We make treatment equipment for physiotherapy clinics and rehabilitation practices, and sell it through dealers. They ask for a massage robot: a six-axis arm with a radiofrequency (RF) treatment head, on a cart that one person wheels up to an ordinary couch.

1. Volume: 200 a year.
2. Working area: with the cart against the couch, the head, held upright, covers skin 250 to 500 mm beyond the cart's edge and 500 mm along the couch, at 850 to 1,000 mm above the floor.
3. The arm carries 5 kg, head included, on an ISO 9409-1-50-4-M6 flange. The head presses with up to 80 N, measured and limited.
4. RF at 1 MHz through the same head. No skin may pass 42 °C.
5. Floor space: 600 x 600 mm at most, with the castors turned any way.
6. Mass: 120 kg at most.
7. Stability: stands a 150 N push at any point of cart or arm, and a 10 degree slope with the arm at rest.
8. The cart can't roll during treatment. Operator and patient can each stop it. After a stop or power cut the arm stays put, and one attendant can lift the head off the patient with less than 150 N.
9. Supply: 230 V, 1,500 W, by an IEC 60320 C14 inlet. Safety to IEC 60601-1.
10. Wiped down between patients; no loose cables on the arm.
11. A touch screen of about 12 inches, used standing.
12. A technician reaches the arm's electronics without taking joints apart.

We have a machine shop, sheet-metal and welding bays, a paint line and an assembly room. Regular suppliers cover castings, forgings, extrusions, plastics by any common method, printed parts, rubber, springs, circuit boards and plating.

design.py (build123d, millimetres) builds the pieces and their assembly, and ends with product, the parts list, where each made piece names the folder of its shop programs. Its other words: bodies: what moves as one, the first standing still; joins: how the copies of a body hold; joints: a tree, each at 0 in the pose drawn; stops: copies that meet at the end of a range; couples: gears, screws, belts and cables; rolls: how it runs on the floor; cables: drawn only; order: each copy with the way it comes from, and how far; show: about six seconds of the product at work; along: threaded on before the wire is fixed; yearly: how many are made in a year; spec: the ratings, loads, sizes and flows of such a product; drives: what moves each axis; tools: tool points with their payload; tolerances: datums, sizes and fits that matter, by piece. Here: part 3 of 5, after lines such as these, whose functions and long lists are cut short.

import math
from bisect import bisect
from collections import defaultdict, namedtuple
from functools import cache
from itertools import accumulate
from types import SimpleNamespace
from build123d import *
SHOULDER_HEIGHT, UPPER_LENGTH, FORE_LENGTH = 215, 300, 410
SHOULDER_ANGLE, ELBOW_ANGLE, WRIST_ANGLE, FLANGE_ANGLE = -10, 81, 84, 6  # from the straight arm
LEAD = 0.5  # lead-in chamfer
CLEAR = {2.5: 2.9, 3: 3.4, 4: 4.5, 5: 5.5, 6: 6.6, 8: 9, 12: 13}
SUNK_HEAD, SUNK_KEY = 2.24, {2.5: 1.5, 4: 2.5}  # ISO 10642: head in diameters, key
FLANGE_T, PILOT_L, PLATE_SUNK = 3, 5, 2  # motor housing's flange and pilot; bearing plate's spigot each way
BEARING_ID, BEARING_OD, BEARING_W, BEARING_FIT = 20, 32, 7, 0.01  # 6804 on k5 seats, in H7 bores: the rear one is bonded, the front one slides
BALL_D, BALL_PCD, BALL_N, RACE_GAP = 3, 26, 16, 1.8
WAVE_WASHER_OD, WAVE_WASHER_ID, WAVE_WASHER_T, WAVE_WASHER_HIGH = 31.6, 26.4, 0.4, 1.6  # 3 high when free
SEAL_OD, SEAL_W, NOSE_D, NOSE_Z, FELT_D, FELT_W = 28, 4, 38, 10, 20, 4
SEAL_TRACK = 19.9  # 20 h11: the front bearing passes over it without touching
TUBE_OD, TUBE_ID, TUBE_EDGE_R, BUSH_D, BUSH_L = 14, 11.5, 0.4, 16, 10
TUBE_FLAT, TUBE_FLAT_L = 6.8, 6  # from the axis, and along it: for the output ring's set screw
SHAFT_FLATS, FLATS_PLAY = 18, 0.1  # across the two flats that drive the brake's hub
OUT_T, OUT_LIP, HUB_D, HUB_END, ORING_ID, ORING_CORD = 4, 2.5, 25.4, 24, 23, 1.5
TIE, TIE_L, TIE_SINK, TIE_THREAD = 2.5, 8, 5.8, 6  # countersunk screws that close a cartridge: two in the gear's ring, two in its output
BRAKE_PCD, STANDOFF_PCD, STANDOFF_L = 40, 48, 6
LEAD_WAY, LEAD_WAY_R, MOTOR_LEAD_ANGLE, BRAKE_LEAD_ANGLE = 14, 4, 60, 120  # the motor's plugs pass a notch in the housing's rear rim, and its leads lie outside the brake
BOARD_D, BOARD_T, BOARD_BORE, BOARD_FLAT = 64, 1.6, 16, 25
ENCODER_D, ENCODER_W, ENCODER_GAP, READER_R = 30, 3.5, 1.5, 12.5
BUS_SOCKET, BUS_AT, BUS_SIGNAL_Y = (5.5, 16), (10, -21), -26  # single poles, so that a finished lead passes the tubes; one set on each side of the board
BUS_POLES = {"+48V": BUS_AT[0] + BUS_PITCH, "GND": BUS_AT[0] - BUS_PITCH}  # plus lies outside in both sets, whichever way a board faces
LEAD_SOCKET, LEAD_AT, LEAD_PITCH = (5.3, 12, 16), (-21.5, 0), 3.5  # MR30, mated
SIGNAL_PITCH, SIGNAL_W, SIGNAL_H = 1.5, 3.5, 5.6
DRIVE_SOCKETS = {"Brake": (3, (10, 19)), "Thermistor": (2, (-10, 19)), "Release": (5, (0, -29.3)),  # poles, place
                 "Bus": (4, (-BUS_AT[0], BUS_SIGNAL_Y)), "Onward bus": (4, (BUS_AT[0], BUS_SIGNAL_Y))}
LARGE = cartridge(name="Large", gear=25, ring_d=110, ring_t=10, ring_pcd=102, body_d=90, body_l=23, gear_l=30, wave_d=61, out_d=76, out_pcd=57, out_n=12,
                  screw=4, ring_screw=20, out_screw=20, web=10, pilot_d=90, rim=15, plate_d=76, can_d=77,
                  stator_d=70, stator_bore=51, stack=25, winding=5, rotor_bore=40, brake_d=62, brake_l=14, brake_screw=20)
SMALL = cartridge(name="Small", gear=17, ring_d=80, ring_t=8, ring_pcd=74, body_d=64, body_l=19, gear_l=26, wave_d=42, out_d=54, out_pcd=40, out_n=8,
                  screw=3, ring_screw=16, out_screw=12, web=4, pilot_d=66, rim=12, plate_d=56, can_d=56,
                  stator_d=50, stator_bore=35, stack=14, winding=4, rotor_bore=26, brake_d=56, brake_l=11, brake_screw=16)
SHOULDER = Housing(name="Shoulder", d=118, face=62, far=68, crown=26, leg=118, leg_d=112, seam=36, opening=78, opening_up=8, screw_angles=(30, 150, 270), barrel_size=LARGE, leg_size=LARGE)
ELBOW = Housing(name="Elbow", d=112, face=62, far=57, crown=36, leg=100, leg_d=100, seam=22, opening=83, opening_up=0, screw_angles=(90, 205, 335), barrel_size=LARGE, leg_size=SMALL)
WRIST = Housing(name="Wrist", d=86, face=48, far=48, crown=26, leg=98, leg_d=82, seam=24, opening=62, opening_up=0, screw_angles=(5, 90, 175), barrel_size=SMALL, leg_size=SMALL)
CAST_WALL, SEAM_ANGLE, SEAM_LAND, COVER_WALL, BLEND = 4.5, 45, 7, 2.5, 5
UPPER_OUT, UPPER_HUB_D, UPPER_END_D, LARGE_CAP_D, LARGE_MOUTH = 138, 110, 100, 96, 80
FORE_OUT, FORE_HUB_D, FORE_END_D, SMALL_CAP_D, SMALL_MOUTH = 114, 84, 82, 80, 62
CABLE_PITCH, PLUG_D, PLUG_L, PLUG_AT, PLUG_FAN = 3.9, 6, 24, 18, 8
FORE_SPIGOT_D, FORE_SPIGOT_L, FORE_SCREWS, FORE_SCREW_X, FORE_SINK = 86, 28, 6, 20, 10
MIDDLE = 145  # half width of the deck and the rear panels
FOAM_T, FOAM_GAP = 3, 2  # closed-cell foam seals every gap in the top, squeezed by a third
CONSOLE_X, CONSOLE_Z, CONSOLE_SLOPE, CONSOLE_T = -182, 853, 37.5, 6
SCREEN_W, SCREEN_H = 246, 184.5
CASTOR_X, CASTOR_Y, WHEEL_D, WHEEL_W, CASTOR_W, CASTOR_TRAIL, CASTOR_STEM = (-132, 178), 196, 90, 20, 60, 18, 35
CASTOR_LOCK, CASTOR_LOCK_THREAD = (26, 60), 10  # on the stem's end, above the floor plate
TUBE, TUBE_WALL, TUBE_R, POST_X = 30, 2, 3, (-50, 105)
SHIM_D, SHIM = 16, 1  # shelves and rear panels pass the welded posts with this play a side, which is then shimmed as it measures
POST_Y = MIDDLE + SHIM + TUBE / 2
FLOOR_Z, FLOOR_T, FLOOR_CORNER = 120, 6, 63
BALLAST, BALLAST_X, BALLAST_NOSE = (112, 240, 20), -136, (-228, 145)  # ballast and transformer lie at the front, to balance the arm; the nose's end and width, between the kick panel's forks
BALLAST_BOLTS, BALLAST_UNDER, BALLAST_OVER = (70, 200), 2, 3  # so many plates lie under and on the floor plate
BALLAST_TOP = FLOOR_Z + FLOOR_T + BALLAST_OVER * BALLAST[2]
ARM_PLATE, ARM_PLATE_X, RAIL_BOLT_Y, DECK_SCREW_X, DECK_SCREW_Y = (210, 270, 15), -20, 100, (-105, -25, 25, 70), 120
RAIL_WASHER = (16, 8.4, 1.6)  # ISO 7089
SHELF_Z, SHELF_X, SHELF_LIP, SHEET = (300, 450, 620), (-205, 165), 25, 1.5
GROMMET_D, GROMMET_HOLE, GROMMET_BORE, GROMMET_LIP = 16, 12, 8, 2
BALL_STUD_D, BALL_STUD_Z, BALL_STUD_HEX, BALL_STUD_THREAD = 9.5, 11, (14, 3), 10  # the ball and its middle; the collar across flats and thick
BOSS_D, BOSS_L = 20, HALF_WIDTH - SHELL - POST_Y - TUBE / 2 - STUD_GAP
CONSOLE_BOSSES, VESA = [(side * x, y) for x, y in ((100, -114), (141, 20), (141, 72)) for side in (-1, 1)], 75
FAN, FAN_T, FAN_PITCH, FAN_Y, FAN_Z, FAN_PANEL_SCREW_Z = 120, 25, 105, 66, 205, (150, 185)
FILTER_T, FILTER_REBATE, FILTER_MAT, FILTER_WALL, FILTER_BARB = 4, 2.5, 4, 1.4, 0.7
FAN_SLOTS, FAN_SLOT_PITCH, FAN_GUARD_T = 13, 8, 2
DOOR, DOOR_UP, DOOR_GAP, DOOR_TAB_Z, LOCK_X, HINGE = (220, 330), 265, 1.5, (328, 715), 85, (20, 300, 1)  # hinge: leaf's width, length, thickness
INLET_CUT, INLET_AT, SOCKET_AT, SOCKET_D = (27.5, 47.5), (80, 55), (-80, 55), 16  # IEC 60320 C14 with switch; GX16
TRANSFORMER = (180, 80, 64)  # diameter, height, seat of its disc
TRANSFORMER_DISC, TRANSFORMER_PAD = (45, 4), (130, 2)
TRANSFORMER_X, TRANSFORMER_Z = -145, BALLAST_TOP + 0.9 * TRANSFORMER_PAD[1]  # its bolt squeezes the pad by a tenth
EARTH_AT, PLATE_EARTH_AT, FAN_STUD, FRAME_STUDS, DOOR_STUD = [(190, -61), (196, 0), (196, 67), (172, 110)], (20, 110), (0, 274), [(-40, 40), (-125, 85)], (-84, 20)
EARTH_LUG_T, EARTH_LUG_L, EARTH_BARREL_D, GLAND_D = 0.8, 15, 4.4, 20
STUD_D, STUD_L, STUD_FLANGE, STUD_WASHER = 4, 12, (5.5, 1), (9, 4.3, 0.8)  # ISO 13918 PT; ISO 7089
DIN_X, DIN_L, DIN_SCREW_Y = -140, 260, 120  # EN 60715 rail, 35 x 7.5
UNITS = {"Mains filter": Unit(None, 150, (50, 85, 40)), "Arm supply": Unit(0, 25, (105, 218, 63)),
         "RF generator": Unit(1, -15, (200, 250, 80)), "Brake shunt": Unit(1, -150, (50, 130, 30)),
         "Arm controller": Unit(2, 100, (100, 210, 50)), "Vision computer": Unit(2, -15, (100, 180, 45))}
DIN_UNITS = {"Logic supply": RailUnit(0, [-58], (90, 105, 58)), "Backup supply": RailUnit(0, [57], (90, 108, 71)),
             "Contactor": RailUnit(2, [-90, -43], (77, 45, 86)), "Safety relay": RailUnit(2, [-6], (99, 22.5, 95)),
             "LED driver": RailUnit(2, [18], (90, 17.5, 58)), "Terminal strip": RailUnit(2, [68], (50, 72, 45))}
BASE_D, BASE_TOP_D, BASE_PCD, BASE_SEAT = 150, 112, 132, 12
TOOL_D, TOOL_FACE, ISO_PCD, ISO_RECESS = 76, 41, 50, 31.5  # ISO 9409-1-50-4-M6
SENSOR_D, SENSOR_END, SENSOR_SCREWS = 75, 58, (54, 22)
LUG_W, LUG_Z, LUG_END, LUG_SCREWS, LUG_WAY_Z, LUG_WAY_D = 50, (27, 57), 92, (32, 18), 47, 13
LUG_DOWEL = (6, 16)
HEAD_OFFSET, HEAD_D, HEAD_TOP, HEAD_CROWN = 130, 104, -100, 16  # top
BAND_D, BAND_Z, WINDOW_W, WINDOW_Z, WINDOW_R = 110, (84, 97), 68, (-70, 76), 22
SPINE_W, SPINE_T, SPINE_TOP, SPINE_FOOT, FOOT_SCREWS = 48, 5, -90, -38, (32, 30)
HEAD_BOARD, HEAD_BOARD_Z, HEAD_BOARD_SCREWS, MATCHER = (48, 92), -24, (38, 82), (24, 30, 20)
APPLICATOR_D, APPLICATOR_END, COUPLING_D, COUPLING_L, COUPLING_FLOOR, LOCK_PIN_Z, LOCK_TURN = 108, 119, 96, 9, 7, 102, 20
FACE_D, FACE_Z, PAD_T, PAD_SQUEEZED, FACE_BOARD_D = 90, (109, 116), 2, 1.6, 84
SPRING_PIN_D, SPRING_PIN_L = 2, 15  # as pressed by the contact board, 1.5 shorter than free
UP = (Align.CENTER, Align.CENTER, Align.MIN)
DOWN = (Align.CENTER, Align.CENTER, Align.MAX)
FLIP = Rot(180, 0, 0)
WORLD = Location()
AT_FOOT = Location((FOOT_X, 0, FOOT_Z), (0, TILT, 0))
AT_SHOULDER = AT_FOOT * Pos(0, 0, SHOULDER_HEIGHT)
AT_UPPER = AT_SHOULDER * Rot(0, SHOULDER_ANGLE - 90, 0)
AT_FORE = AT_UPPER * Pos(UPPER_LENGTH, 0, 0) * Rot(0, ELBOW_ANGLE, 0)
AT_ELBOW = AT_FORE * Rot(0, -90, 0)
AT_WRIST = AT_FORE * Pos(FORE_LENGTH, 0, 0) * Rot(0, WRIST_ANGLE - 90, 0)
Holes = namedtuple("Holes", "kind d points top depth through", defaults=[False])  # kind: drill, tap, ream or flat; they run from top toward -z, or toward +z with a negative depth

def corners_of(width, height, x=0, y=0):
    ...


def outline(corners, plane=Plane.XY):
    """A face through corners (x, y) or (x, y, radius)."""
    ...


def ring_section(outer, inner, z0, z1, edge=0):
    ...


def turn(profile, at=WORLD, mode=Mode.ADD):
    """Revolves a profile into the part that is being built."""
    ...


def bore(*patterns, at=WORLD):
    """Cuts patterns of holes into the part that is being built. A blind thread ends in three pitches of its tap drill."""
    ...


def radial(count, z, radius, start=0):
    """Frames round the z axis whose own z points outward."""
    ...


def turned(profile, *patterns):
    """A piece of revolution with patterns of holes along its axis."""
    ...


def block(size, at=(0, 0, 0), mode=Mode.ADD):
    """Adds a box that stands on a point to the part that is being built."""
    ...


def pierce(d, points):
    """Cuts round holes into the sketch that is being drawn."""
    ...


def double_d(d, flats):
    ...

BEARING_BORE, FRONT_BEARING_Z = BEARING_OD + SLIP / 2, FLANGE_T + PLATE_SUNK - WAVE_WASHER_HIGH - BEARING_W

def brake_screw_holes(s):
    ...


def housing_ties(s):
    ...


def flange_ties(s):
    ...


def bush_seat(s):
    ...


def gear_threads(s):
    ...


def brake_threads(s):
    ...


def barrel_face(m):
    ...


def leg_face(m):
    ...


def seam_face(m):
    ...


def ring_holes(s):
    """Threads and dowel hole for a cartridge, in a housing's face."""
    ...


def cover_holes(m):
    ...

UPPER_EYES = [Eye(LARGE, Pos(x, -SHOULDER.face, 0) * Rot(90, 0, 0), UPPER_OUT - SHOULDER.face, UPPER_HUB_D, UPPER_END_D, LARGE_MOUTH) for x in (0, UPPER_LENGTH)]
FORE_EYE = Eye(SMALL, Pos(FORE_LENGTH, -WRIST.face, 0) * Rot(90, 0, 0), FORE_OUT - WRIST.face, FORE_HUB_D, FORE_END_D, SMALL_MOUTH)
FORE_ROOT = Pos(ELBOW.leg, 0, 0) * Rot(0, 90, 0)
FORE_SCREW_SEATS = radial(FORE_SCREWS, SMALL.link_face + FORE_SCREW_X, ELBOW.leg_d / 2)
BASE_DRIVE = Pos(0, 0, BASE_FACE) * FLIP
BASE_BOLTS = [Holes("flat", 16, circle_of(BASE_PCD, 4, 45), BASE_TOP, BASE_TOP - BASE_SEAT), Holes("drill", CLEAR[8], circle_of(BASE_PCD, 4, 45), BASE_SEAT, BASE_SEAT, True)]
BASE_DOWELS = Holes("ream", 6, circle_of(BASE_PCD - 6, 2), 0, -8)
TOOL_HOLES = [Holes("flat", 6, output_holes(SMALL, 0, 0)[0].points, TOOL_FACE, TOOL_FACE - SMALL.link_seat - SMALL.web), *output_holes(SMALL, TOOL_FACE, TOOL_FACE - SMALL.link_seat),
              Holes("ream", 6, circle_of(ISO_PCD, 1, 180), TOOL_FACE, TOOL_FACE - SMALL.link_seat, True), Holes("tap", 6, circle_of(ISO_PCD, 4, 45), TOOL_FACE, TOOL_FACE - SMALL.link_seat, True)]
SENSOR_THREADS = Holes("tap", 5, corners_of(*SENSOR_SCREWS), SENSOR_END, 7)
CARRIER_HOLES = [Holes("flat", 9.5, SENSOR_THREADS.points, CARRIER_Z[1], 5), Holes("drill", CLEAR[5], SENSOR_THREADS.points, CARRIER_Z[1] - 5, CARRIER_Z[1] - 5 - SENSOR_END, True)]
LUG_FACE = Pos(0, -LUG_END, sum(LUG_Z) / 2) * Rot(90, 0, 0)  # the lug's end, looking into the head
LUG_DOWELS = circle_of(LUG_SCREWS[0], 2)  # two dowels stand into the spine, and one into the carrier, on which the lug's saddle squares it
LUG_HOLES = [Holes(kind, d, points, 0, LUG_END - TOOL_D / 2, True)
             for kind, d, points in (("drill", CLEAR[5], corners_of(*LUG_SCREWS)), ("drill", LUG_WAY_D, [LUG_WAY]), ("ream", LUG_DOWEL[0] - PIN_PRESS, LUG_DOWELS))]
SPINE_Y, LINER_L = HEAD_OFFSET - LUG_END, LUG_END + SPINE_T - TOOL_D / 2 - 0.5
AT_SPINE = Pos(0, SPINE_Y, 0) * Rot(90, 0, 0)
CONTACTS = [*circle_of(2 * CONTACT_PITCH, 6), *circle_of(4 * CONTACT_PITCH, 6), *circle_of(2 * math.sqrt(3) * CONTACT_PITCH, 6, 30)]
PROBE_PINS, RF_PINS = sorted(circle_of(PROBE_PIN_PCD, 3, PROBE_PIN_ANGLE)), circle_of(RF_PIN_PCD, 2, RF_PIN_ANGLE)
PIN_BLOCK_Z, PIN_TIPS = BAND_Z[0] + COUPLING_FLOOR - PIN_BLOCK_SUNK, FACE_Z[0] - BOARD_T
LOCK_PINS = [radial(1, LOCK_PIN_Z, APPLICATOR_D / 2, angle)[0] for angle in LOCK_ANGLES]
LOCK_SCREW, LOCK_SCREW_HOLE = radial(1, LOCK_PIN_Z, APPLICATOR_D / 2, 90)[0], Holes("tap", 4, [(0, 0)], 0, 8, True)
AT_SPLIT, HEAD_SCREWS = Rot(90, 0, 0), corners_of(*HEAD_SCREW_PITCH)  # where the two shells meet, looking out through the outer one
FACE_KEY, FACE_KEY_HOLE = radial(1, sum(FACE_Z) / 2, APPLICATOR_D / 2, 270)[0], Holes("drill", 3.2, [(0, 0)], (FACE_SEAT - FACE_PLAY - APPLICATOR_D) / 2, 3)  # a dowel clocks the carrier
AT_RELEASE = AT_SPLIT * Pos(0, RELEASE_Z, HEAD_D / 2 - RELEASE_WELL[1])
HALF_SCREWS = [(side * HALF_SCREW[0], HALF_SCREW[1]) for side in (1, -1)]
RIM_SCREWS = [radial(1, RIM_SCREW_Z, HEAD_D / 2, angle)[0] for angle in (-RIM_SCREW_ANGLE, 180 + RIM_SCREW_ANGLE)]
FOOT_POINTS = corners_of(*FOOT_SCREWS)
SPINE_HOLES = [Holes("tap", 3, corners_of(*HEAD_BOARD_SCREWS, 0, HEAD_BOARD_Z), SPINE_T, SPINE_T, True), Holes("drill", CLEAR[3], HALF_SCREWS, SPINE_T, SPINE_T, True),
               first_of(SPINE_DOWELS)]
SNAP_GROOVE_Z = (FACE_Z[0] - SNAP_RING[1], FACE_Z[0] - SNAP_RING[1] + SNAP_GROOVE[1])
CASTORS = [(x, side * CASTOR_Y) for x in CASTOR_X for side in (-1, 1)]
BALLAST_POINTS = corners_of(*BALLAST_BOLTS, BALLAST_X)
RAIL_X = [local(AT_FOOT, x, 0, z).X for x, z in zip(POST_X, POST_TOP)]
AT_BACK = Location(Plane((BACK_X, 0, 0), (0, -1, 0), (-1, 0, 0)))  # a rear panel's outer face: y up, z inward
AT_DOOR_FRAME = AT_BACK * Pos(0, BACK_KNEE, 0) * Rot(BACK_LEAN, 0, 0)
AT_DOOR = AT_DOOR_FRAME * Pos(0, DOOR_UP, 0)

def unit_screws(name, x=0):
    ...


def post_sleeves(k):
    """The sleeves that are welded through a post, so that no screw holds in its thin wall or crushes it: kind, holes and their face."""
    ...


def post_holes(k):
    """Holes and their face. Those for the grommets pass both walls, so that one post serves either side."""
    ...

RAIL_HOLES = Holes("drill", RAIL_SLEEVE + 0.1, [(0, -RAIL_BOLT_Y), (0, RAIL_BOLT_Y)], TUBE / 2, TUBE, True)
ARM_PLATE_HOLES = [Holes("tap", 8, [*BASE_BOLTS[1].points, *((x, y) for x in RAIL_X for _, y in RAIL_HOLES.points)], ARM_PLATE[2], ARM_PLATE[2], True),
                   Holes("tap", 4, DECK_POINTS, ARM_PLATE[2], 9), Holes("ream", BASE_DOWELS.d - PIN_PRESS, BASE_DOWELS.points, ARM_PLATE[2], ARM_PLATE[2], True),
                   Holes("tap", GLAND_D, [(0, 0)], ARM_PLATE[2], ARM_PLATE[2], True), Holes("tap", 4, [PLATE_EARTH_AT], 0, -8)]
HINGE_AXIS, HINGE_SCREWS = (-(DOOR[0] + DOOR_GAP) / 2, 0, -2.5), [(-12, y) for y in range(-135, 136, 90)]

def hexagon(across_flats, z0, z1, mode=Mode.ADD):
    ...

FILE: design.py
def set_screw(d, length):  # ISO 4026
    with BuildPart() as part:
        turn([(0, -length), (d, -length, 0.12 * d), (d, 0), (0, 0)])
        hexagon(0.45 * d, -0.4 * length, 0, Mode.SUBTRACT)
    return part.part


def nut(d, across_flats, height, insert=0):
    with BuildPart() as part:
        hexagon(across_flats, 0, height)
        if insert:
            turn([(0, height), (0.94 * across_flats, height), (0.8 * across_flats, insert), (0, insert)])
        Hole(d / 2)
    return part.part


def ring(outer, inner, width, edge=0):
    return turned(ring_section(outer, inner, 0, width, edge))


def o_ring():
    with BuildPart() as part:
        Torus((ORING_ID + ORING_CORD) / 2, ORING_CORD / 2)
    return part.part


def bearing_inner_ring():
    with BuildPart() as part:
        turn(ring_section(BALL_PCD - RACE_GAP, BEARING_ID, 0, BEARING_W, 0.3))
        with Locations((0, 0, BEARING_W / 2)):
            Torus(BALL_PCD / 2, 0.52 * BALL_D, mode=Mode.SUBTRACT)
    return part.part


def bearing_outer_ring():
    """With its balls and both shields."""
    with BuildPart() as part:
        turn(ring_section(BEARING_OD, BALL_PCD + RACE_GAP, 0, BEARING_W, 0.3))
        for z in (0.4, BEARING_W - 0.8):
            turn(ring_section(BALL_PCD + RACE_GAP, BALL_PCD - RACE_GAP + 0.4, z, z + 0.4))
        with Locations((0, 0, BEARING_W / 2)), PolarLocations(BALL_PCD / 2, BALL_N, 10):
            Sphere(BALL_D / 2)
    return part.part


def shaft_seal():
    """Drawn free: its lip and its rubber skin are tight."""
    skin, lip = SEAL_OD + 0.2, SEAL_TRACK - 0.4
    return turned([(lip + 1.4, 0), (skin, 0, 0.3), (skin, SEAL_W, 0.3), (SEAL_OD - 2.5, SEAL_W), (SEAL_OD - 2.5, 1.2), (lip + 3, 1.2), (lip + 2.4, SEAL_W - 0.3), (lip + 0.8, SEAL_W - 0.3), (lip, SEAL_W - 1.2)])


def wave_washer_helper(radius):
    turns = [math.radians(10 * i) for i in range(36)]
    wave = (WAVE_WASHER_HIGH - WAVE_WASHER_T) / 2
    return Edge.make_spline([(radius * math.cos(a), radius * math.sin(a), wave + wave * math.cos(3 * a)) for a in turns], periodic=True)


def wave_washer():
    with BuildPart() as washer:
        sheet = Face.make_surface_from_curves(wave_washer_helper(WAVE_WASHER_ID / 2), wave_washer_helper(WAVE_WASHER_OD / 2))  # the waved underside
        extrude(sheet, amount=WAVE_WASHER_T, dir=(0, 0, 1))
    return washer.part


def encoder_ring(hole, lip=0):
    """With a lip, its hub seats on the cable tube's end, which sets the air gap."""
    with BuildPart() as part:
        turn(ring_section(ENCODER_D, hole, 0, ENCODER_W, 0.3))
        if lip:
            turn([(TUBE_ID, ENCODER_W), (hole + 4, ENCODER_W), (hole + 4, ENCODER_W + lip, 0.3), (TUBE_ID, ENCODER_W + lip, -TUBE_EDGE_R)])
        bore(Holes("tap", 2, [(0, 0)], 0, ENCODER_D / 2, True), at=radial(1, ENCODER_W / 2, ENCODER_D / 2, 90)[0])
    return part.part


def earth_lug():
    with BuildPart() as part:
        Cylinder(4, EARTH_LUG_T, align=UP)
        block((10, 3.6, EARTH_LUG_T), (5, 0, 0))
        turn(ring_section(EARTH_BARREL_D - 0.2, 0, 7, EARTH_LUG_L), Pos(0, 0, EARTH_BARREL_D / 2) * Rot(0, 90, 0))
        Hole(2.15)
    return part.part


def cable_gland():
    with BuildPart() as part:
        turn([(0, -10), (GLAND_D, -10, 1), (GLAND_D, 20), (23, 20), (23, 25, -4), (0, 25)])
        for z0, z1 in ((0, 5), (10, 20)):
            hexagon(24, z0, z1)
        Hole(TUBE_ID / 2)
    return part.part


def dust_ring(s):
    """Drawn free: it is tight on the gear's output, and squeezed by 1 between the gear's housing and the output flange."""
    return turned(ring_section(s.flange_d - 1, s.out_d - 0.5, FLANGE_T + s.body_l - 0.5, s.out_face + 0.5))


def weld_stud():
    d, t = STUD_FLANGE
    return turned([(0, 0), (d, 0), (d, t), (STUD_D, t), (STUD_D, STUD_L, LEAD), (0, STUD_L)])


def ball_stud():
    with BuildPart() as part:
        turn([(0, -BALL_STUD_THREAD), (5, -BALL_STUD_THREAD, LEAD), (5, 0), (GROMMET_BORE - 0.5, 0), (GROMMET_BORE - 0.5, BALL_STUD_Z), (0, BALL_STUD_Z)])
        hexagon(BALL_STUD_HEX[0], 0, BALL_STUD_HEX[1])
        with Locations((0, 0, BALL_STUD_Z)):
            Sphere(BALL_STUD_D / 2)
    return part.part

def grommet(t):
    """For a wall that reaches from z = 0 down to -t."""
    return turned([(GROMMET_BORE, GROMMET_LIP, -0.4), (GROMMET_D, GROMMET_LIP, -0.8), (GROMMET_D, 0), (GROMMET_HOLE, 0), (GROMMET_HOLE, -t), (GROMMET_D, -t),
                   (GROMMET_D, -t - GROMMET_LIP, -0.8), (GROMMET_BORE, -t - GROMMET_LIP, -0.4)])


def slotted_shim():
    with BuildPart() as part:
        with BuildSketch():
            Circle(SHIM_D / 2)
            with Locations((0, -SHIM_D / 2)):
                SlotCenterToCenter(SHIM_D, CLEAR[5], rotation=90, mode=Mode.SUBTRACT)
        extrude(amount=SHIM)
    return part.part


def standoff():
    with BuildPart() as part:
        hexagon(5.5, 0, STANDOFF_L)
        Cylinder(1.5, 6, align=DOWN)
        bore(Holes("tap", 3, [(0, 0)], STANDOFF_L, 4.5, True))
    return part.part


def plain(size):
    with BuildPart() as part:
        block(size)
    return part.part


def plugged_socket(size):
    """A board socket with its keyed plug in it."""
    with BuildPart() as part:
        block(size)
        block((size[0] / 3, 1.2, size[2]), (0, size[1] / 2, size[2] / 2), Mode.SUBTRACT)
    return part.part


def signal_socket_size(poles):
    return SIGNAL_PITCH * (poles + 1), SIGNAL_W, SIGNAL_H


def unit_threads(name):
    return Holes("tap", 4, unit_screws(name), 0, -8, True)


def cased_unit(name):
    """A supply or computer in its case, with cooling slots on top and a terminal block at each end."""
    length, width, height = UNITS[name].size
    with BuildPart() as part:
        block((length, width - 16, height))
        fillet(part.edges().filter_by(Axis.Y), 2)
        block((length - 10, width, 14), (0, 0, 8))
        with Locations((0, 0, height)), GridLocations(12, 0, int(length / 12) - 1, 1):
            Box(4, 0.6 * width, 4, mode=Mode.SUBTRACT)
        bore(unit_threads(name))
    return part.part


def din_rail():
    side = [(13.5, 0), (13.5, 6.5), (17.5, 6.5), (17.5, 7.5), (12.5, 7.5), (12.5, 1)]
    with BuildPart() as part:
        extrude(outline([*side, *((-x, z) for x, z in reversed(side))], Plane.XZ), DIN_L / 2, both=True)
        bore(Holes("drill", CLEAR[4], [(0, -DIN_SCREW_Y), (0, DIN_SCREW_Y)], 1, 1))
    return part.part


def din_unit(name):
    length, width, height = DIN_UNITS[name].size
    with BuildPart() as part:
        block((length, width, 0.7 * height), (0, 0, 4))
        block((0.7 * length, width, height - 4), (0, 0, 4))
        block((35.1, width, 1.1), (0, 0, 6.4), Mode.SUBTRACT)
        block((34, width, 3), (0, 0, 4), Mode.SUBTRACT)
    return part.part


def transformer():
    d, height, seat = TRANSFORMER
    return turned([(CLEAR[8], 0), (d, 0, -12), (d, height, -18), (60, height, -5), (50, seat), (CLEAR[8], seat)])


SCREEN_THREADS = Holes("tap", 4, corners_of(VESA, VESA), -CONSOLE_T - BOSS_L, -8, True)


def touch_screen():
    with BuildPart() as part:
        block((SCREEN_W, SCREEN_H, CONSOLE_T + FOAM_GAP), (0, 0, -CONSOLE_T - FOAM_GAP))
        block((SCREEN_W + 14, SCREEN_H + 18, 12), (0, 0, -CONSOLE_T - FOAM_GAP - 12))
        block((180, 130, BOSS_L), (0, 0, -CONSOLE_T - BOSS_L))
        bore(SCREEN_THREADS)
    return part.part


def stop_body():
    return turned([(0, -47), (21, -47), (21, -14), (22, -14), (22, 0), (46, 0), (44, 9, 2), (30.2, 9), (30.2, 2), (0, 2)])


def stop_head():
    with BuildPart() as part:
        turn([(0, 7), (30, 7), (30, 18), (40, 20), (40, 39, -3), (30, 39), (24, 37), (0, 37)])
        with Locations((0, 0, 18)), PolarLocations(23.5, 8):  # flutes to twist it by
            Cylinder(5, 21, align=UP, mode=Mode.SUBTRACT)
    return part.part


def push_button():
    return turned([(0, -30), (20, -30), (20, -16), (22, -16), (22, 0), (30, 0), (30, 6, 2), (23, 6), (23, 12, -3), (0, 12)])


def patient_socket():
    return turned([(0, 10), (SOCKET_D, 10), (SOCKET_D, 0), (19, 0), (19, -2.5), (SOCKET_D, -2.5), (SOCKET_D, -11), (13.2, -11), (13.2, -2), (0, -2)])


def mains_inlet():
    with BuildPart() as part:
        block((31, 51.5, 3), (0, 0, -3))
        block((INLET_CUT[0] - 0.3, INLET_CUT[1] - 0.3, 28))
        block((INLET_CUT[0] + 1, 12, 3), (0, 0, SHEET))  # snaps
        block((19, 11, 3), (0, 15, -6))  # rocker
        extrude(outline([(-12, -22), (12, -22), (12, -11), (7, -6), (-7, -6), (-12, -11)], Plane.XY.offset(-3)), 17, dir=(0, 0, 1), mode=Mode.SUBTRACT)
        for x, y in ((-7, -16), (0, -12), (7, -16)):
            block((2, 4, 14), (x, y, 0))
    return part.part


def fan_frame():
    with BuildPart() as part:
        with BuildSketch():
            RectangleRounded(FAN, FAN, 6)
            pierce(FAN - 4, [(0, 0)])
            pierce(4.3, corners_of(FAN_PITCH, FAN_PITCH))
        extrude(amount=FAN_T)
        for size in ((FAN - 2, 5, 3), (5, FAN - 2, 3)):
            block(size, (0, 0, FAN_T - 3))
        turn([(0, 6), (8, 6), (8, FAN_T - 3), (42, FAN_T - 3), (42, FAN_T), (0, FAN_T)])
    return part.part


def filter_grid(z, t):
    """Cuts the openings of a guard or cover into the part that is being built, in line with the fan panel's slots."""
    with Locations((0, 0, z)), GridLocations(24, FAN_SLOT_PITCH, 4, FAN_SLOTS):
        Box(22.5, 6.5, t, align=UP, mode=Mode.SUBTRACT)


def fan_guard():
    with BuildPart() as part:
        with BuildSketch():
            RectangleRounded(FAN, FAN, 6)
            pierce(CLEAR[4], corners_of(FAN_PITCH, FAN_PITCH))
        extrude(amount=FAN_GUARD_T)
        filter_grid(0, FAN_GUARD_T)
    return part.part


def fan_filter():
    """The filter's guard, with a rebate round its foot for the cover's barbs."""
    with BuildPart() as part:
        for size, z0, z1 in ((FAN - 2 * FILTER_REBATE, 0, FILTER_REBATE), (FAN, FILTER_REBATE, FILTER_T)):
            with BuildSketch(Plane.XY.offset(z0)):
                RectangleRounded(size, size, 6)
                pierce(CLEAR[4], corners_of(FAN_PITCH, FAN_PITCH))
            extrude(amount=z1 - z0)
        filter_grid(0, FILTER_T)
    return part.part


def filter_mat():
    with BuildPart() as part:
        with BuildSketch(Plane.XY.offset(FILTER_T)):
            RectangleRounded(FAN, FAN, FAN / 3)
        extrude(amount=FILTER_MAT)
    return part.part


def filter_cover():
    inside, roof, foot, catch = FAN + 0.2, FILTER_T + FILTER_MAT, 0.2, FILTER_REBATE - 0.1
    barb = [(inside / 2, foot), (inside / 2, catch), (FAN / 2 - FILTER_BARB, catch), (FAN / 2 - FILTER_BARB, catch - 0.8)]
    with BuildPart() as part:
        for size, top, mode in ((inside + 2 * FILTER_WALL, roof + FILTER_WALL, Mode.ADD), (inside, roof, Mode.SUBTRACT)):
            with BuildSketch(Plane.XY.offset(foot)):
                RectangleRounded(size, size, 6 + (size - FAN) / 2)
            extrude(amount=top - foot, mode=mode)
        for angle in range(0, 360, 90):
            extrude(outline(barb, Plane.XZ).moved(Rot(0, 0, angle)), FAN / 4, both=True)
        filter_grid(roof, FILTER_WALL)
    return part.part


def fan_rotor():
    with BuildPart() as part:
        turn([(0, 3), (42, 3, 2), (42, FAN_T - 3.3), (8.1, FAN_T - 3.3), (8.1, 5.8), (0, 5.8)])
        with PolarLocations(37, 7), Locations((0, 0, 12)):
            Box(38, 22, 1.2, rotation=(40, 0, 0))
    return part.part


def hinge_leaf(side):
    """A leaf of the piano hinge, about its pin along y; the fixed leaf carries the pin."""
    width, length, t = HINGE
    with BuildPart() as part:
        block((width, length, t), (side * width / 2, 0, -HINGE_AXIS[2] - t))
        Cylinder(2.4, length, rotation=(90, 0, 0))
        with Locations([(0, side * (k + 0.25) * length / 5, 0) for k in range(-2, 3)]):
            Box(7, length / 10 + 0.2, 7, mode=Mode.SUBTRACT)
        Cylinder(1.2 + 0.03 * side, length, rotation=(90, 0, 0), mode=Mode.ADD if side < 0 else Mode.SUBTRACT)
        if side < 0:
            bore(Holes("drill", CLEAR[3], HINGE_SCREWS, -HINGE_AXIS[2], t))
    return part.part


def lock_barrel():
    with BuildPart() as part:
        extrude(double_d(19, 16), 16)
        Cylinder(11.5, 2.5, align=DOWN)
        bore(Holes("drill", 13.1, [(0, 0)], 16, 20))
    return part.part


def lock_plug():
    with BuildPart() as part:
        turn(ring_section(13, 0, -2.5, 16.2))
        block((6, 6, 2), (0, 0, 16.2))
        block((1.5, 8, 10), (0, 0, -2.5), Mode.SUBTRACT)
    return part.part


def lock_cam():
    grip = 2 * SHEET + 0.5
    with BuildPart() as part:
        extrude(outline([(-8, 16.2), (14, 16.2), (14, grip), (35, grip), (35, grip + 2), (16, grip + 2), (16, 18.2), (-8, 18.2)], Plane.XZ), 8, both=True)
        block((6, 6, 2), (0, 0, 16.2), Mode.SUBTRACT)
    return part.part


AT_AXLE = Pos(-CASTOR_TRAIL, 0, WHEEL_D / 2)
CASTOR_NECK = CASTOR_W - 2 * WHEEL_W
CASTOR_LOCK_Z, CASTOR_LOCK_HOLE = FLOOR_Z + CASTOR_STEM - CASTOR_LOCK_THREAD, Holes("tap", 12, [(0, 0)], 0, -CASTOR_LOCK_THREAD, True)


def castor_stem():
    with BuildPart() as part:
        turn([(0, 62), (12, 62), (12, 96.2), (16, 96.2), (16, FLOOR_Z), (12, FLOOR_Z), (12, FLOOR_Z + CASTOR_STEM, 1), (0, FLOOR_Z + CASTOR_STEM)])
        hexagon(19, FLOOR_Z - 5, FLOOR_Z)
    return part.part


def castor_body():
    with BuildPart() as part:
        with Locations(AT_AXLE * Rot(90, 0, 0)):
            Cylinder(WHEEL_D / 2 - 2, CASTOR_NECK - 0.6)
            fillet(part.edges().filter_by(GeomType.CIRCLE), 3)
            Cylinder(5.05, CASTOR_W, mode=Mode.SUBTRACT)
        turn(ring_section(CASTOR_NECK - 1, 0, 60, 96))
        block((16, CASTOR_NECK - 4, 4), (WHEEL_D / 2 - CASTOR_TRAIL + 2, 0, WHEEL_D / 2 + 4))  # tab that frees the lock by hand
        bore(Holes("drill", 12.1, [(0, 0)], 96, 34.2))
    return part.part


def castor_lock():
    """A geared motor that pushes a rod down the hollow stem, which locks swivel and wheels, and stays where it is without power."""
    return turned(ring_section(CASTOR_LOCK[0], 0, 0, CASTOR_LOCK[1], 1), CASTOR_LOCK_HOLE)


def castor_wheels():
    """Both wheels on their axle."""
    z0, z1 = CASTOR_NECK / 2, CASTOR_W / 2
    half = [(10, z0), (WHEEL_D - 10, z0), (WHEEL_D - 10, z1 - 4), (WHEEL_D - 2, z1 - 4), (WHEEL_D - 2, z1, -3), (56, z1, 1), (56, z1 - 4), (0, z1 - 4)]
    return turned([*half, *((d, -z, *edge) for d, z, *edge in reversed(half))])


def castor_tyre():
    return turned(ring_section(WHEEL_D, WHEEL_D - 10, CASTOR_NECK / 2, CASTOR_W / 2 - 4, 1))


def castor_hub_cap():
    z = CASTOR_W / 2
    with BuildPart() as part:
        turn([(0, z - 4), (56, z - 4), (56, z - 2), (30, z - 0.5), (0, z - 0.5)])
        with BuildSketch(Plane.XY.offset(z - 2)):
            SlotOverall(40, 6)
        extrude(amount=2.5)
    return part.part


# ---- Placing the copies, with their joins, joints and steps of assembly
places, bodies = defaultdict(list), defaultdict(list, cart=[])
joins, joints, couples, drives, wheels, cables, order, screw_names = [], [], [], [], [], [], [], {}
X, Y, Z = Vector(1, 0, 0), Vector(0, 1, 0), Vector(0, 0, 1)


def put(piece, body, at):
    places[piece].append(at)
    bodies[body].append(name := f"{piece}-{len(places[piece])}")
    return name


def copies(piece, shape):
    return [at * shape for at in places[piece]]


def way_of(at, way=Z):
    return list((at * Pos(way)).position - at.position)


def step(names, at=WORLD, way=Z, travel=60):
    """The copies come to their places from that side of a frame."""
    return {"put": [names] if isinstance(names, str) else names, "from": way_of(at, way), "travel": travel}


def onward(first, *moves):
    """A step whose way out goes on by further straight moves."""
    return {"put": first["put"], "path": [list(Vector(first["from"]) * first["travel"]), *map(list, moves)]}


def group(name, first, *steps):
    """Builds a sub-assembly aside."""
    order.append({"group": name, "steps": [{"put": [first] if isinstance(first, str) else first}, *steps]})
    return "@" + name


def join(kind, *pairs):
    joins.extend([a, b, kind] for a, b in pairs)


def hinge(name, on, moves, at, way=Z, **more):
    joints.append({"name": name, "type": "hinge", "on": on, "moves": moves, "at": list(at.position), "axis": way_of(at, way), **more})


def screws(name, body, at, points=((0, 0),), z=0):
    """Screws whose heads bear at z on a frame, and the step that drives them. In the arm's and the head's metal threads they go in with threadlocker."""
    standard, size = name.split()
    piece = {"ISO4762": "Cap screw ", "ISO7380": "Button screw ", "ISO10642": "Countersunk screw ", "ISO4026": "Set screw ", "TAPPING": "Tapping screw "}[standard] + size
    screw_names[piece] = name
    return step([put(piece, body, at * Pos(x, y, z)) for x, y in points], at, Z, float(size.split("x")[1]) + 5)


def screws_from_below(name, body, at, points, z=0):
    return screws(name, body, at * FLIP, [(x, -y) for x, y in points], -z)


# The gears' ratings; with 101 to 1 and 0.7 efficiency the motors need 1.23 and 0.34 N m for them, or 7.6 and 3.6 A.
RATINGS = {"Large": {"rated": 87, "peak": 200, "speed": 118}, "Small": {"rated": 24, "peak": 54, "speed": 180}}


def fit_encoder_ring(piece, body, at, flat):
    """Its set screw bears on a flat, so that the ring goes back at the same angle when the board or the brake has been changed."""
    name = put(piece, body, at * Rot(0, 0, 180))
    return step(group(name.lower(), name, screws("ISO4026 M2x5", body, at * radial(1, ENCODER_W / 2, flat + 5, 270)[0])), at)


def signal_sockets(sockets, body, board):
    return [put(f"Socket {poles} poles", body, board * Pos(x, y, BOARD_T)) for poles, (x, y) in sockets.values()]


def drive_board_place(s):
    return Pos(0, 0, s.board) * Rot(0, 180, 0)


def wire_cartridge(s, body, at, board):
    """The cores of motor, thermistor and brake lie along the brake's rim, pass the board's flat, and plug in on its open face."""
    def core(d, colour, angle, aside, start, socket, high, *swing):
        (x, y, top), rim = socket, s.brake_d / 2 + 3.5
        lay(d, colour, (body, at * Rot(0, 0, angle) * Pos(0, aside, 0), start[0], (rim, 0, start[1]), (rim, 0, s.board - BOARD_T - high)),
            (body, board * Pos(x, y, BOARD_T), *((*p, top + 3.3 * d) for p in (*swing, (0, 0))), (0, 0, top)))

    winding, coil = (((s.stator_d + s.stator_bore - 3) / 4, 0, s.floor + 1), s.back + 2), ((s.brake_d / 2, 0, s.brake_end + 3), s.brake_end + 3)
    for k in (-1, 0, 1):
        core(1.5, "blue", MOTOR_LEAD_ANGLE, 1.6 * k, winding, (LEAD_AT[0], LEAD_PITCH * k, LEAD_SOCKET[2]), 4, (k - 5.5, 9))
    core(1, "grey", MOTOR_LEAD_ANGLE, 3, winding, (*DRIVE_SOCKETS["Thermistor"][1], SIGNAL_H), 9)
    brake_x, brake_y = DRIVE_SOCKETS["Brake"][1]
    for k, colour in ((-1, "red"), (1, "black")):
        core(1, colour, BRAKE_LEAD_ANGLE, k, coil, (brake_x + SIGNAL_PITCH * k, brake_y, SIGNAL_H), 9)


def build_cartridge(axis, s, at, turned_by, fixed, moving, ratio):
    """One joint's drive: its housing side belongs to the fixed body, and its output, turned by so many degrees, to the moving one."""
    size, spin, out = s.name, f"{axis} rotor", at * Rot(0, 0, turned_by)
    back, out_back = (frame * drive_board_place(s) for frame in (at, out))
    can, plate, stack, gear, brake = (put(f"{size} {n}", fixed, at) for n in ("motor housing", "bearing plate", "stator", "gear housing", "brake"))
    windings = [put(f"{size} winding", fixed, at * place) for place in (Pos(0, 0, s.stack_top), Pos(0, 0, s.stack_end) * FLIP)]
    shaft, magnets, wave, disc = (put(f"{size} {n}", spin, at) for n in ("motor shaft", "rotor", "wave generator", "brake disc"))
    output, flange, tube = (put(f"{size} {n}", moving, out) for n in ("gear output", "output flange", "cable tube"))
    front, rear = ([put("Bearing inner ring", spin, at * Pos(0, 0, z)), put("Bearing outer ring", fixed, at * Pos(0, 0, z))] for z in (FRONT_BEARING_Z, s.back + 1))
    seal, washer = put("Shaft seal", fixed, at * Pos(0, 0, NOSE_Z - SEAL_W)), put("Wave washer", fixed, at * Pos(0, 0, FRONT_BEARING_Z + BEARING_W))
    bush = put("Tube bush", spin, at * Pos(0, 0, bush_seat(s)[1]))
    motor_ring = fit_encoder_ring("Motor encoder ring", spin, back * Pos(0, 0, -ENCODER_GAP - ENCODER_W), (SHAFT_FLATS - FLATS_PLAY) / 2)
    output_ring = fit_encoder_ring("Output encoder ring", moving, out_back * Pos(0, 0, BOARD_T + ENCODER_GAP), TUBE_FLAT)
    grease_ring, felt = put("O-ring", moving, out * Pos(0, 0, s.out_face - OUT_LIP)), put("Felt ring", moving, out * Pos(0, 0, HUB_END - FELT_W))
    wiper = put(f"{size} dust ring", moving, out)
    dowel = put("Dowel 3x12", moving, out * Pos(s.out_pcd / 2, 0, s.out_face - 4))
    board = put("Drive board", fixed, back)
    behind = [put("Read head", fixed, back * Pos(0, READER_R, BOARD_T)), put("Lead socket", fixed, back * Pos(*LEAD_AT, BOARD_T)), *signal_sockets(DRIVE_SOCKETS, fixed, back),
              *(put(piece, fixed, back * Pos(side * BUS_POLES[net], BUS_AT[1], BOARD_T)) for piece, net in (("Bus socket", "+48V"), ("Bus pin", "GND")) for side in (1, -1))]
    ahead = [put("Read head", fixed, back * FLIP * Pos(0, READER_R, 0))]
    posts = brake_threads(s).points
    standoffs = [put("Standoff", fixed, at * Pos(x, y, s.brake_end) * FLIP) for x, y in posts]
    join("glue", (stack, can), (magnets, shaft), (rear[1], can), (tube, flange))  # retaining compound; the gear's faces take flange sealant
    join("press", (front[0], shaft), (rear[0], shaft), (wave, shaft), (bush, shaft), (seal, plate), (dowel, flange))
    join("solder", *((part, board) for part in behind + ahead))
    hinge(spin, fixed, spin, at)
    couples.append({"follows": spin, "drive": axis, "ratio": ratio, "between": [wave, output], "unit": True})
    drives.append({"joint": axis, "by": [stack, magnets], "brake": True, **RATINGS[size]})
    wire_cartridge(s, fixed, at, back)
    rotor_group = group(f"{axis} shaft", shaft, step(magnets, at, -Z), step(rear, at, -Z), step(front, at), step(bush, at, -Z))
    plate_group = group(f"{axis} plate", plate, step(seal, at), step(washer, at, -Z))
    flange_group = group(f"{axis} flange", flange, step(dowel, at), step(grease_ring, at, -Z), step(tube, at, -Z), step(felt, at, -Z, 120))
    board_group = group(f"{axis} board", board, step(behind, at, -Z), step(ahead, at))
    tie, sunk = f"ISO10642 M{TIE}x{TIE_L}", (TIE_SINK - SUNK_HEAD * TIE) / 2
    return group(f"{axis} cartridge", can, step([stack, *windings], at), step(rotor_group, at, Z, 90), step(plate_group, at), step([gear, output, wave], at),
                 screws_from_below(tie, fixed, at, housing_ties(s).points, sunk), step(wiper, at),
                 step(flange_group, at, Z, 120), screws(tie, moving, out, flange_ties(s).points, s.link_seat - sunk), step([brake, disc], at, -Z),
                 screws_from_below(f"ISO4762 M3x{s.brake_screw}", fixed, at, brake_screw_holes(s).points, s.brake_end),
                 motor_ring, step(standoffs, at, -Z), step(board_group, at, -Z),
                 screws_from_below("ISO7380 M3x5", fixed, at, posts, s.board - BOARD_T), output_ring), gear


def output_screws(s, body, at):
    return screws(f"ISO4762 M{s.screw}x{s.out_screw}", body, at, gear_threads(s).points, s.link_seat + s.web)


def build_housing(m, at, *axes):
    """A two-joint housing with its cartridges and cover. An axis is (name, face, link, the link's frame for it, whether the link carries the housing, range)."""
    body, steps = m.name.lower(), []
    casting = put(m.name, body, at)
    for axis, face_of, link, link_at, carried, limits in axes:
        s, face = m.barrel_size if face_of is barrel_face else m.leg_size, at * face_of(m)
        x = Vector(way_of(face.inverse() * link_at, X))
        hinge(axis, *((link, body) if carried else (body, link)), face, range=limits)
        drive, gear = build_cartridge(axis, s, face, math.degrees(math.atan2(x.Y, x.X)), body, link, -101 if carried else 101)
        dowel, band = put("Dowel 3x12", body, face * Pos(s.ring_pcd / 2, 0, -5)), put("Forearm band" if axis == "J4" else f"{s.name} band", body, face)
        join("press", (dowel, casting))
        join("glue", (band, gear))
        steps += [step(dowel, face), step(drive, face, Z, 90), screws(f"ISO4762 M{s.screw}x{s.ring_screw}", body, face, ring_holes(s)[0].points, FLANGE_T + s.ring_t), step(band, face)]
    seam = at * seam_face(m)
    return group(body, casting, *steps, step(put(f"{m.name} cover", body, seam), seam), screws("ISO4762 M3x10", body, seam, cover_holes(m).points, 3) | {"travel": 50})


AT_TOOL = AT_WRIST * leg_face(WRIST) * Rot(0, 0, FLANGE_ANGLE)
AT_HEAD = AT_TOOL * Pos(0, -HEAD_OFFSET, 0)
AT_HEAD_BOARD = AT_HEAD * AT_SPINE * Pos(0, HEAD_BOARD_Z, SPINE_T + STANDOFF_L)
AT_FACE_BOARD = AT_HEAD * Pos(0, 0, FACE_Z[0]) * FLIP
UPPER_CABLE_Y, FORE_CABLE_Y = 16 - UPPER_OUT, 16 - FORE_OUT
HEAD_SOCKETS = {"Data": (5, (-13, 9)), "Bus": (4, (0, 9)), "Camera": (6, (13, 9)),  # poles, place: no plug fits another socket
                "Force sensor": (7, (-12, -3)), "Light": (2, (1, -3)), "Skin probe": (3, (0, 42))}


def travel(limit, posed=0):
    # Within the ranges, the controller keeps the arm on the couch's side, never stretched straight out sideways, and off the cabinet, and the head off the forearm, which it would meet toward the ends of J5 and J6
    return [posed - limit, posed + limit]


def plug_place(link, x):
    """Where the cable that lies x beside the bus parts, under the cap of J2 or of J5."""
    corner, way = (AT_UPPER * Pos(0, UPPER_CABLE_Y, x), 1) if link == "upper arm" else (AT_FORE * Pos(FORE_LENGTH, FORE_CABLE_Y, x), -1)
    return corner * Rot(0, way * (90 - math.copysign(PLUG_FAN, x)), 0) * Pos(0, 0, PLUG_AT)


def build_arm():
    base_at, (j2, j3), j4, j5 = AT_FOOT * BASE_DRIVE, (AT_UPPER * e.at for e in UPPER_EYES), AT_FORE * FORE_ROOT, AT_FORE * FORE_EYE.at
    shoulder = build_housing(SHOULDER, AT_SHOULDER, ("J1", leg_face, "cart", base_at, True, travel(175)), ("J2", barrel_face, "upper arm", j2, False, travel(175, SHOULDER_ANGLE)))
    foot = group("foot", shoulder, step(put("Arm base", "cart", AT_FOOT), base_at), output_screws(LARGE, "cart", base_at))
    order.append(step(foot, AT_FOOT))
    order.extend(onward(screws("ISO4762 M8x25", "cart", AT_FOOT, [p], BASE_SEAT), way_of(AT_FOOT, Vector(p) * 2)) for p in BASE_BOLTS[1].points)  # with thread sealant
    upper = put("Upper arm", "upper arm", AT_UPPER)
    order.extend([step(upper, j2), output_screws(LARGE, "upper arm", j2)])
    elbow = build_housing(ELBOW, AT_ELBOW, ("J3", barrel_face, "upper arm", j3, True, travel(155, ELBOW_ANGLE)), ("J4", leg_face, "forearm", j4, False, travel(175)))
    fore = put("Forearm", "forearm", AT_FORE)
    order.extend([step(elbow, j3, -Z), output_screws(LARGE, "upper arm", j3), step(put("Forearm hub", "forearm", j4), j4), output_screws(SMALL, "forearm", j4), step(fore, j4),
                  *(screws("ISO10642 M4x16", "forearm", j4 * seat, z=(SUNK_HEAD * 4 - FORE_SINK) / 2) for seat in FORE_SCREW_SEATS)])
    wrist = build_housing(WRIST, AT_WRIST, ("J5", barrel_face, "forearm", j5, True, travel(175, WRIST_ANGLE)), ("J6", leg_face, "head", AT_TOOL, False, travel(175, -FLANGE_ANGLE)))
    order.extend([step(wrist, j5, -Z), output_screws(SMALL, "forearm", j5)])
    for link, x in ((link, side * CABLE_PITCH) for link in ("upper arm", "forearm") for side in (1, -1)):
        order.append(onward(step(put("In-line plug", link, at := plug_place(link, x)), at, -Z, PLUG_AT), Y * -60))
    for link, body, at, e in ((upper, "upper arm", j2, UPPER_EYES[0]), (upper, "upper arm", j3, UPPER_EYES[1]), (fore, "forearm", j5, FORE_EYE)):
        lid = put(f"{e.size.name} cap", body, at * Pos(0, 0, e.out))
        join("snap", (lid, link))
        order.append(step(lid, at))

def build_head():
    flange, light, sensor, camera, carrier, lug = (put(n, "head", AT_TOOL) for n in ("Tool flange", "Light ring", "Force sensor", "Depth camera", "Head carrier", "Head lug"))
    leds = put("LED ring", "head", AT_TOOL * Pos(0, 0, SMALL.link_face))
    inner, outer, panel, band, pin_block, applicator, face = (put(n, "head", AT_HEAD) for n in ("Inner head shell", "Outer head shell", "Head panel", "Coupling band", "Contact block", "Applicator ring", "Contact carrier"))
    spine_at = AT_HEAD * AT_SPINE
    spine, board = put("Head spine", "head", spine_at), put("Head board", "head", AT_HEAD_BOARD)
    sockets = signal_sockets(HEAD_SOCKETS, "head", AT_HEAD_BOARD)
    standoffs = [put("Standoff", "head", spine_at * Pos(x, y, SPINE_T)) for x, y in SPINE_HOLES[0].points]
    matcher = put("RF transformer", "head", AT_HEAD * Pos(0, SPINE_FOOT + 16, BAND_Z[0] - SPINE_T) * FLIP)
    liner, bush = put("Cable liner", "head", spine_at * Pos(0, LUG_WAY_Z, SPINE_T - LINER_L)), put("Cable bush", "head", AT_HEAD * Pos(0, 0, BAND_Z[0] - SPINE_T))
    spring_pins = [put("Spring contacts", "head", AT_HEAD * Pos(x, y, PIN_TIPS - SPRING_PIN_L)) for x, y in PROBE_PINS]
    rf_pins = [put("RF spring contact", "head", AT_HEAD * Pos(x, y, 0)) for x, y in RF_PINS]
    near, far = ([put("Dowel 6x16", "head", AT_TOOL * LUG_FACE * Pos(x, y, z)) for x, y in points]
                 for points, z in ((LUG_DOWELS[:1], TOOL_D / 2 - LUG_END), (LUG_DOWELS, SPINE_T - LUG_DOWEL[1])))
    ring_pins = {put("Dowel 3x8", "head", AT_HEAD * seat * FLIP): AT_HEAD * seat for seat in (*LOCK_PINS, FACE_KEY)}
    pad, face_board = put("Massage pad", "head", AT_HEAD * Pos(0, 0, FACE_Z[1])), put("Contact board", "head", AT_FACE_BOARD)
    contacts = [put("RF contact", "head", AT_HEAD * Pos(x, y, 0)) for x, y in CONTACTS]
    probes = [put("Skin probe", "head", AT_FACE_BOARD * Pos(x, y, BOARD_T)) for x, y in CONTACTS]
    retainer, well = put("Snap ring", "head", AT_HEAD * Pos(0, 0, SNAP_GROOVE_Z[0])), AT_HEAD * AT_RELEASE
    join("glue", (leds, flange), (light, leds), (camera, carrier), (panel, inner), (pin_block, band), (matcher, spine), (liner, lug), (bush, spine), *((pin, band) for pin in rf_pins))
    join("press", *((pin, applicator) for pin in ring_pins), *((pin, lug) for pin in near + far), *((contact, pad) for contact in contacts))
    join("solder", *((socket, board) for socket in sockets))
    join("snap", (retainer, applicator))
    lid = group("outer half", outer, step(put("Release button", "head", well), well), step(put("Socket nut", "head", well * Pos(0, 0, -COVER_WALL) * FLIP), well, -Z))
    order.extend([step(flange, AT_TOOL), output_screws(SMALL, "head", AT_TOOL), step(leds, AT_TOOL), step(light, AT_TOOL), step(sensor, AT_TOOL),
                  screws("ISO4762 M6x16", "head", AT_TOOL, TOOL_HOLES[-1].points, SENSOR_END - 8),
                  step(group("carrier", carrier, step(camera, AT_TOOL, -Z)), AT_TOOL), screws("ISO4762 M5x10", "head", AT_TOOL, SENSOR_THREADS.points, CARRIER_HOLES[1].top),
                  step(group("lug", lug, step(near, AT_TOOL, Y), step(far, AT_TOOL, -Y)), AT_TOOL, -Y),
                  step(group("head half", inner, step(panel, AT_HEAD, -Y), step(spine, spine_at), screws("TAPPING 2.9x13", "head", spine_at, HALF_SCREWS, SPINE_T)), spine_at),
                  screws("ISO4762 M5x60", "head", AT_TOOL * LUG_FACE, LUG_HOLES[0].points, SPINE_T), step(liner, spine_at), step(bush, AT_HEAD), step(standoffs, spine_at),
                  step(group("head board", board, step(sockets, spine_at)), spine_at), screws("ISO7380 M3x5", "head", AT_HEAD_BOARD, corners_of(*HEAD_BOARD_SCREWS), BOARD_T),
                  step(matcher, spine_at), step(group("coupling", band, step([pin_block, *spring_pins], AT_HEAD), step(rf_pins, AT_HEAD)), AT_HEAD),
                  screws("ISO4762 M4x12", "head", AT_HEAD, FOOT_POINTS, BAND_Z[0] + COUPLING_FLOOR),
                  step(lid, spine_at), screws("TAPPING 2.9x9.5", "head", AT_HEAD * AT_SPLIT, HEAD_SCREWS, COVER_WALL) | {"travel": 60},
                  *(screws("TAPPING 2.9x9.5", "head", AT_HEAD * seat) for seat in RIM_SCREWS)])
    insert = group("face", face, step(pad, AT_HEAD), step(contacts, AT_HEAD), step(face_board, AT_FACE_BOARD), step(probes, AT_FACE_BOARD))
    tip = group("applicator", applicator, step(insert, AT_HEAD, -Z), step(retainer, AT_HEAD, -Z), *(step(pin, seat) for pin, seat in ring_pins.items()))
    order.append(step(tip, AT_HEAD) | {"turn": {"at": list(AT_HEAD.position), "axis": way_of(AT_HEAD), "angle": LOCK_TURN}})
    order.append(screws("ISO4026 M4x8", "head", AT_HEAD * LOCK_SCREW))


def fit(piece, at=WORLD):
    return put(piece, "cart", at)


def post_screws(side, spots):
    """Shims and screws that hold sheet to the inner faces of one side's posts, at (post, z)."""
    face, points = Pos(0, side * MIDDLE, 0) * Rot(90 * side, 0, 0), [(POST_X[k], side * z) for k, z in spots]
    order.extend([step([fit("Shim", face * Pos(x, y, -SHIM) * Rot(0, 0, 90 - 90 * side)) for x, y in points], travel=30), screws("ISO7380 M5x8", "cart", face, points, SHEET)])


def unit_place(name):
    u = UNITS[name]
    return Pos(u.x, 0, FLOOR_Z + FLOOR_T if u.shelf is None else SHELF_Z[u.shelf])


FLOOR_EARTHS = [Pos(x, y, FLOOR_Z + FLOOR_T) * Rot(0, 0, -90) for x, y in EARTH_AT]
PLATE_EARTH = AT_FOOT * Pos(*PLATE_EARTH_AT, -ARM_PLATE[2]) * FLIP * Rot(0, 0, 90)
FAN_EARTH, DOOR_EARTH = AT_BACK * Pos(*FAN_STUD, SHEET), AT_DOOR * Pos(*DOOR_STUD, SHEET) * Rot(0, 0, -90)
FRAME_EARTHS = [AT_DOOR_FRAME * Pos(x, y, SHEET) * Rot(0, 0, angle) for (x, y), angle in zip(FRAME_STUDS, (-90, 90))]


def earth_points(frames, panel=None, body="cart"):
    """Ring terminals on bare metal: each has its own screw in a plate, or its own stud in a panel."""
    for at in frames:
        if panel:
            join("weld", (stud := put("Earth stud", body, at), panel))  # capacitor discharge
            levels = accumulate((STUD_FLANGE[1], STUD_WASHER[2], EARTH_LUG_T, STUD_WASHER[2]))
            stack = [put(piece, body, at * Pos(0, 0, z)) for piece, z in zip(("Washer M4", "Earth lug", "Washer M4", "Nut M4"), levels)]
            yield from (step(part, at) for part in (stud, *stack))
        else:
            yield from (step(put("Earth lug", body, at), at), screws("ISO7380 M4x6", body, at, z=EARTH_LUG_T))


def weld_sleeves(tube, at, rows):
    for kind, holes, face in rows:
        sleeves = [fit(kind, at * face * Pos(x, y, -TUBE / 2)) for x, y in holes.points]
        join("weld", *((sleeve, tube) for sleeve in sleeves))  # TIG, dressed flush
        order.append(step(sleeves, at * face))


def build_frame():
    floor, top = fit("Floor plate", Pos(0, 0, FLOOR_Z)), FLOOR_Z + FLOOR_T
    order.append({"put": [floor]})
    for piece, x, rail_x in zip(("Front post", "Rear post"), POST_X, RAIL_X):
        rail_at = AT_FOOT * Pos(rail_x, 0, -ARM_PLATE[2] - TUBE / 2)
        pair, rail = [fit(piece, Pos(x, side * POST_Y, 0)) for side in (-1, 1)], fit("Top rail", rail_at)
        join("weld", *((upright, other) for upright in pair for other in (floor, rail)))  # MIG fillets
        order.extend([step(pair), step(rail, AT_FOOT)])
        weld_sleeves(rail, rail_at, [("Rail sleeve", RAIL_HOLES, WORLD)])
        for upright, at in zip(pair, places[piece]):
            weld_sleeves(upright, at, post_sleeves(POST_X.index(x)))
    for k, piece in enumerate(("Front post", "Rear post")):
        for n, side in enumerate((-1, 1), 1):
            rings = [fit("Post grommet", Pos(POST_X[k], side * (POST_Y + TUBE / 2), z) * Rot(-90 * side, 0, 0)) for _, z in post_holes(k)[-1][0].points]
            join("snap", *((rubber, f"{piece}-{n}") for rubber in rings))
            order.append(step(rings, way=Y * side))
    for k, (x, y) in enumerate(CASTORS, 1):
        at, fork, pair = Pos(x, y, 0), f"castor {k}", f"wheels {k}"
        parts = [put(n, pair, at * AT_AXLE * Rot(90 * side, 0, 0)) for n in ("Castor tyre", "Castor hub cap") for side in (1, -1)]
        hinge(fork, "cart", fork, at)
        hinge(pair, fork, pair, at * AT_AXLE, Y)
        wheels.append([pair, parts[0]])
        order.extend([step([fit("Castor stem", at), put("Castor body", fork, at), put("Castor wheels", pair, at * AT_AXLE * Rot(90, 0, 0)), *parts], way=-Z), step(fit("Nut M12", Pos(x, y, top))),
                      step(fit("Castor lock", Pos(x, y, CASTOR_LOCK_Z)))])
    order.extend(step(fit("Ballast plate", Pos(0, 0, FLOOR_Z - (k + 1) * BALLAST[2])), way=-Z) for k in range(BALLAST_UNDER))
    order.extend(step(fit("Ballast plate", Pos(0, 0, top + k * BALLAST[2]))) for k in range(BALLAST_OVER))
    order.extend([screws_from_below("ISO4762 M8x120", "cart", WORLD, BALLAST_POINTS, FLOOR_Z - BALLAST_UNDER * BALLAST[2]), step([fit("Nut M8", Pos(x, y, BALLAST_TOP)) for x, y in BALLAST_POINTS])])
    plate = fit("Arm plate", AT_FOOT * Pos(0, 0, -ARM_PLATE[2]))
    dowels = [fit("Dowel 6x16", AT_FOOT * Pos(x, y, -8)) for x, y in BASE_DOWELS.points]
    join("press", *((dowel, plate) for dowel in dowels))
    gland, seat = fit("Cable gland", AT_FOOT * Pos(0, 0, -ARM_PLATE[2]) * FLIP), Pos(TRANSFORMER_X, 0, TRANSFORMER_Z + TRANSFORMER[2])
    bolts, heads = ARM_PLATE_HOLES[0].points[4:], -ARM_PLATE[2] - TUBE - RAIL_WASHER[2]
    order.extend([step(group("arm plate", plate, step(gland, AT_FOOT, -Z), *earth_points([PLATE_EARTH])), AT_FOOT),
                  step([fit("Washer M8", AT_FOOT * Pos(x, y, heads)) for x, y in bolts], AT_FOOT, -Z), screws_from_below("ISO4762 M8x45", "cart", AT_FOOT, bolts, heads), step(dowels, AT_FOOT),
                  step(fit("Transformer pad", Pos(TRANSFORMER_X, 0, BALLAST_TOP))), step(fit("Isolating transformer", Pos(TRANSFORMER_X, 0, TRANSFORMER_Z))),
                  step(fit("Transformer disc", seat)), screws("ISO4762 M8x80", "cart", seat, z=TRANSFORMER_DISC[1]),
                  step(fit("Mains filter", unit_place("Mains filter"))), screws_from_below("ISO4762 M4x10", "cart", unit_place("Mains filter"), unit_screws("Mains filter"), -FLOOR_T),
                  *earth_points(FLOOR_EARTHS)])
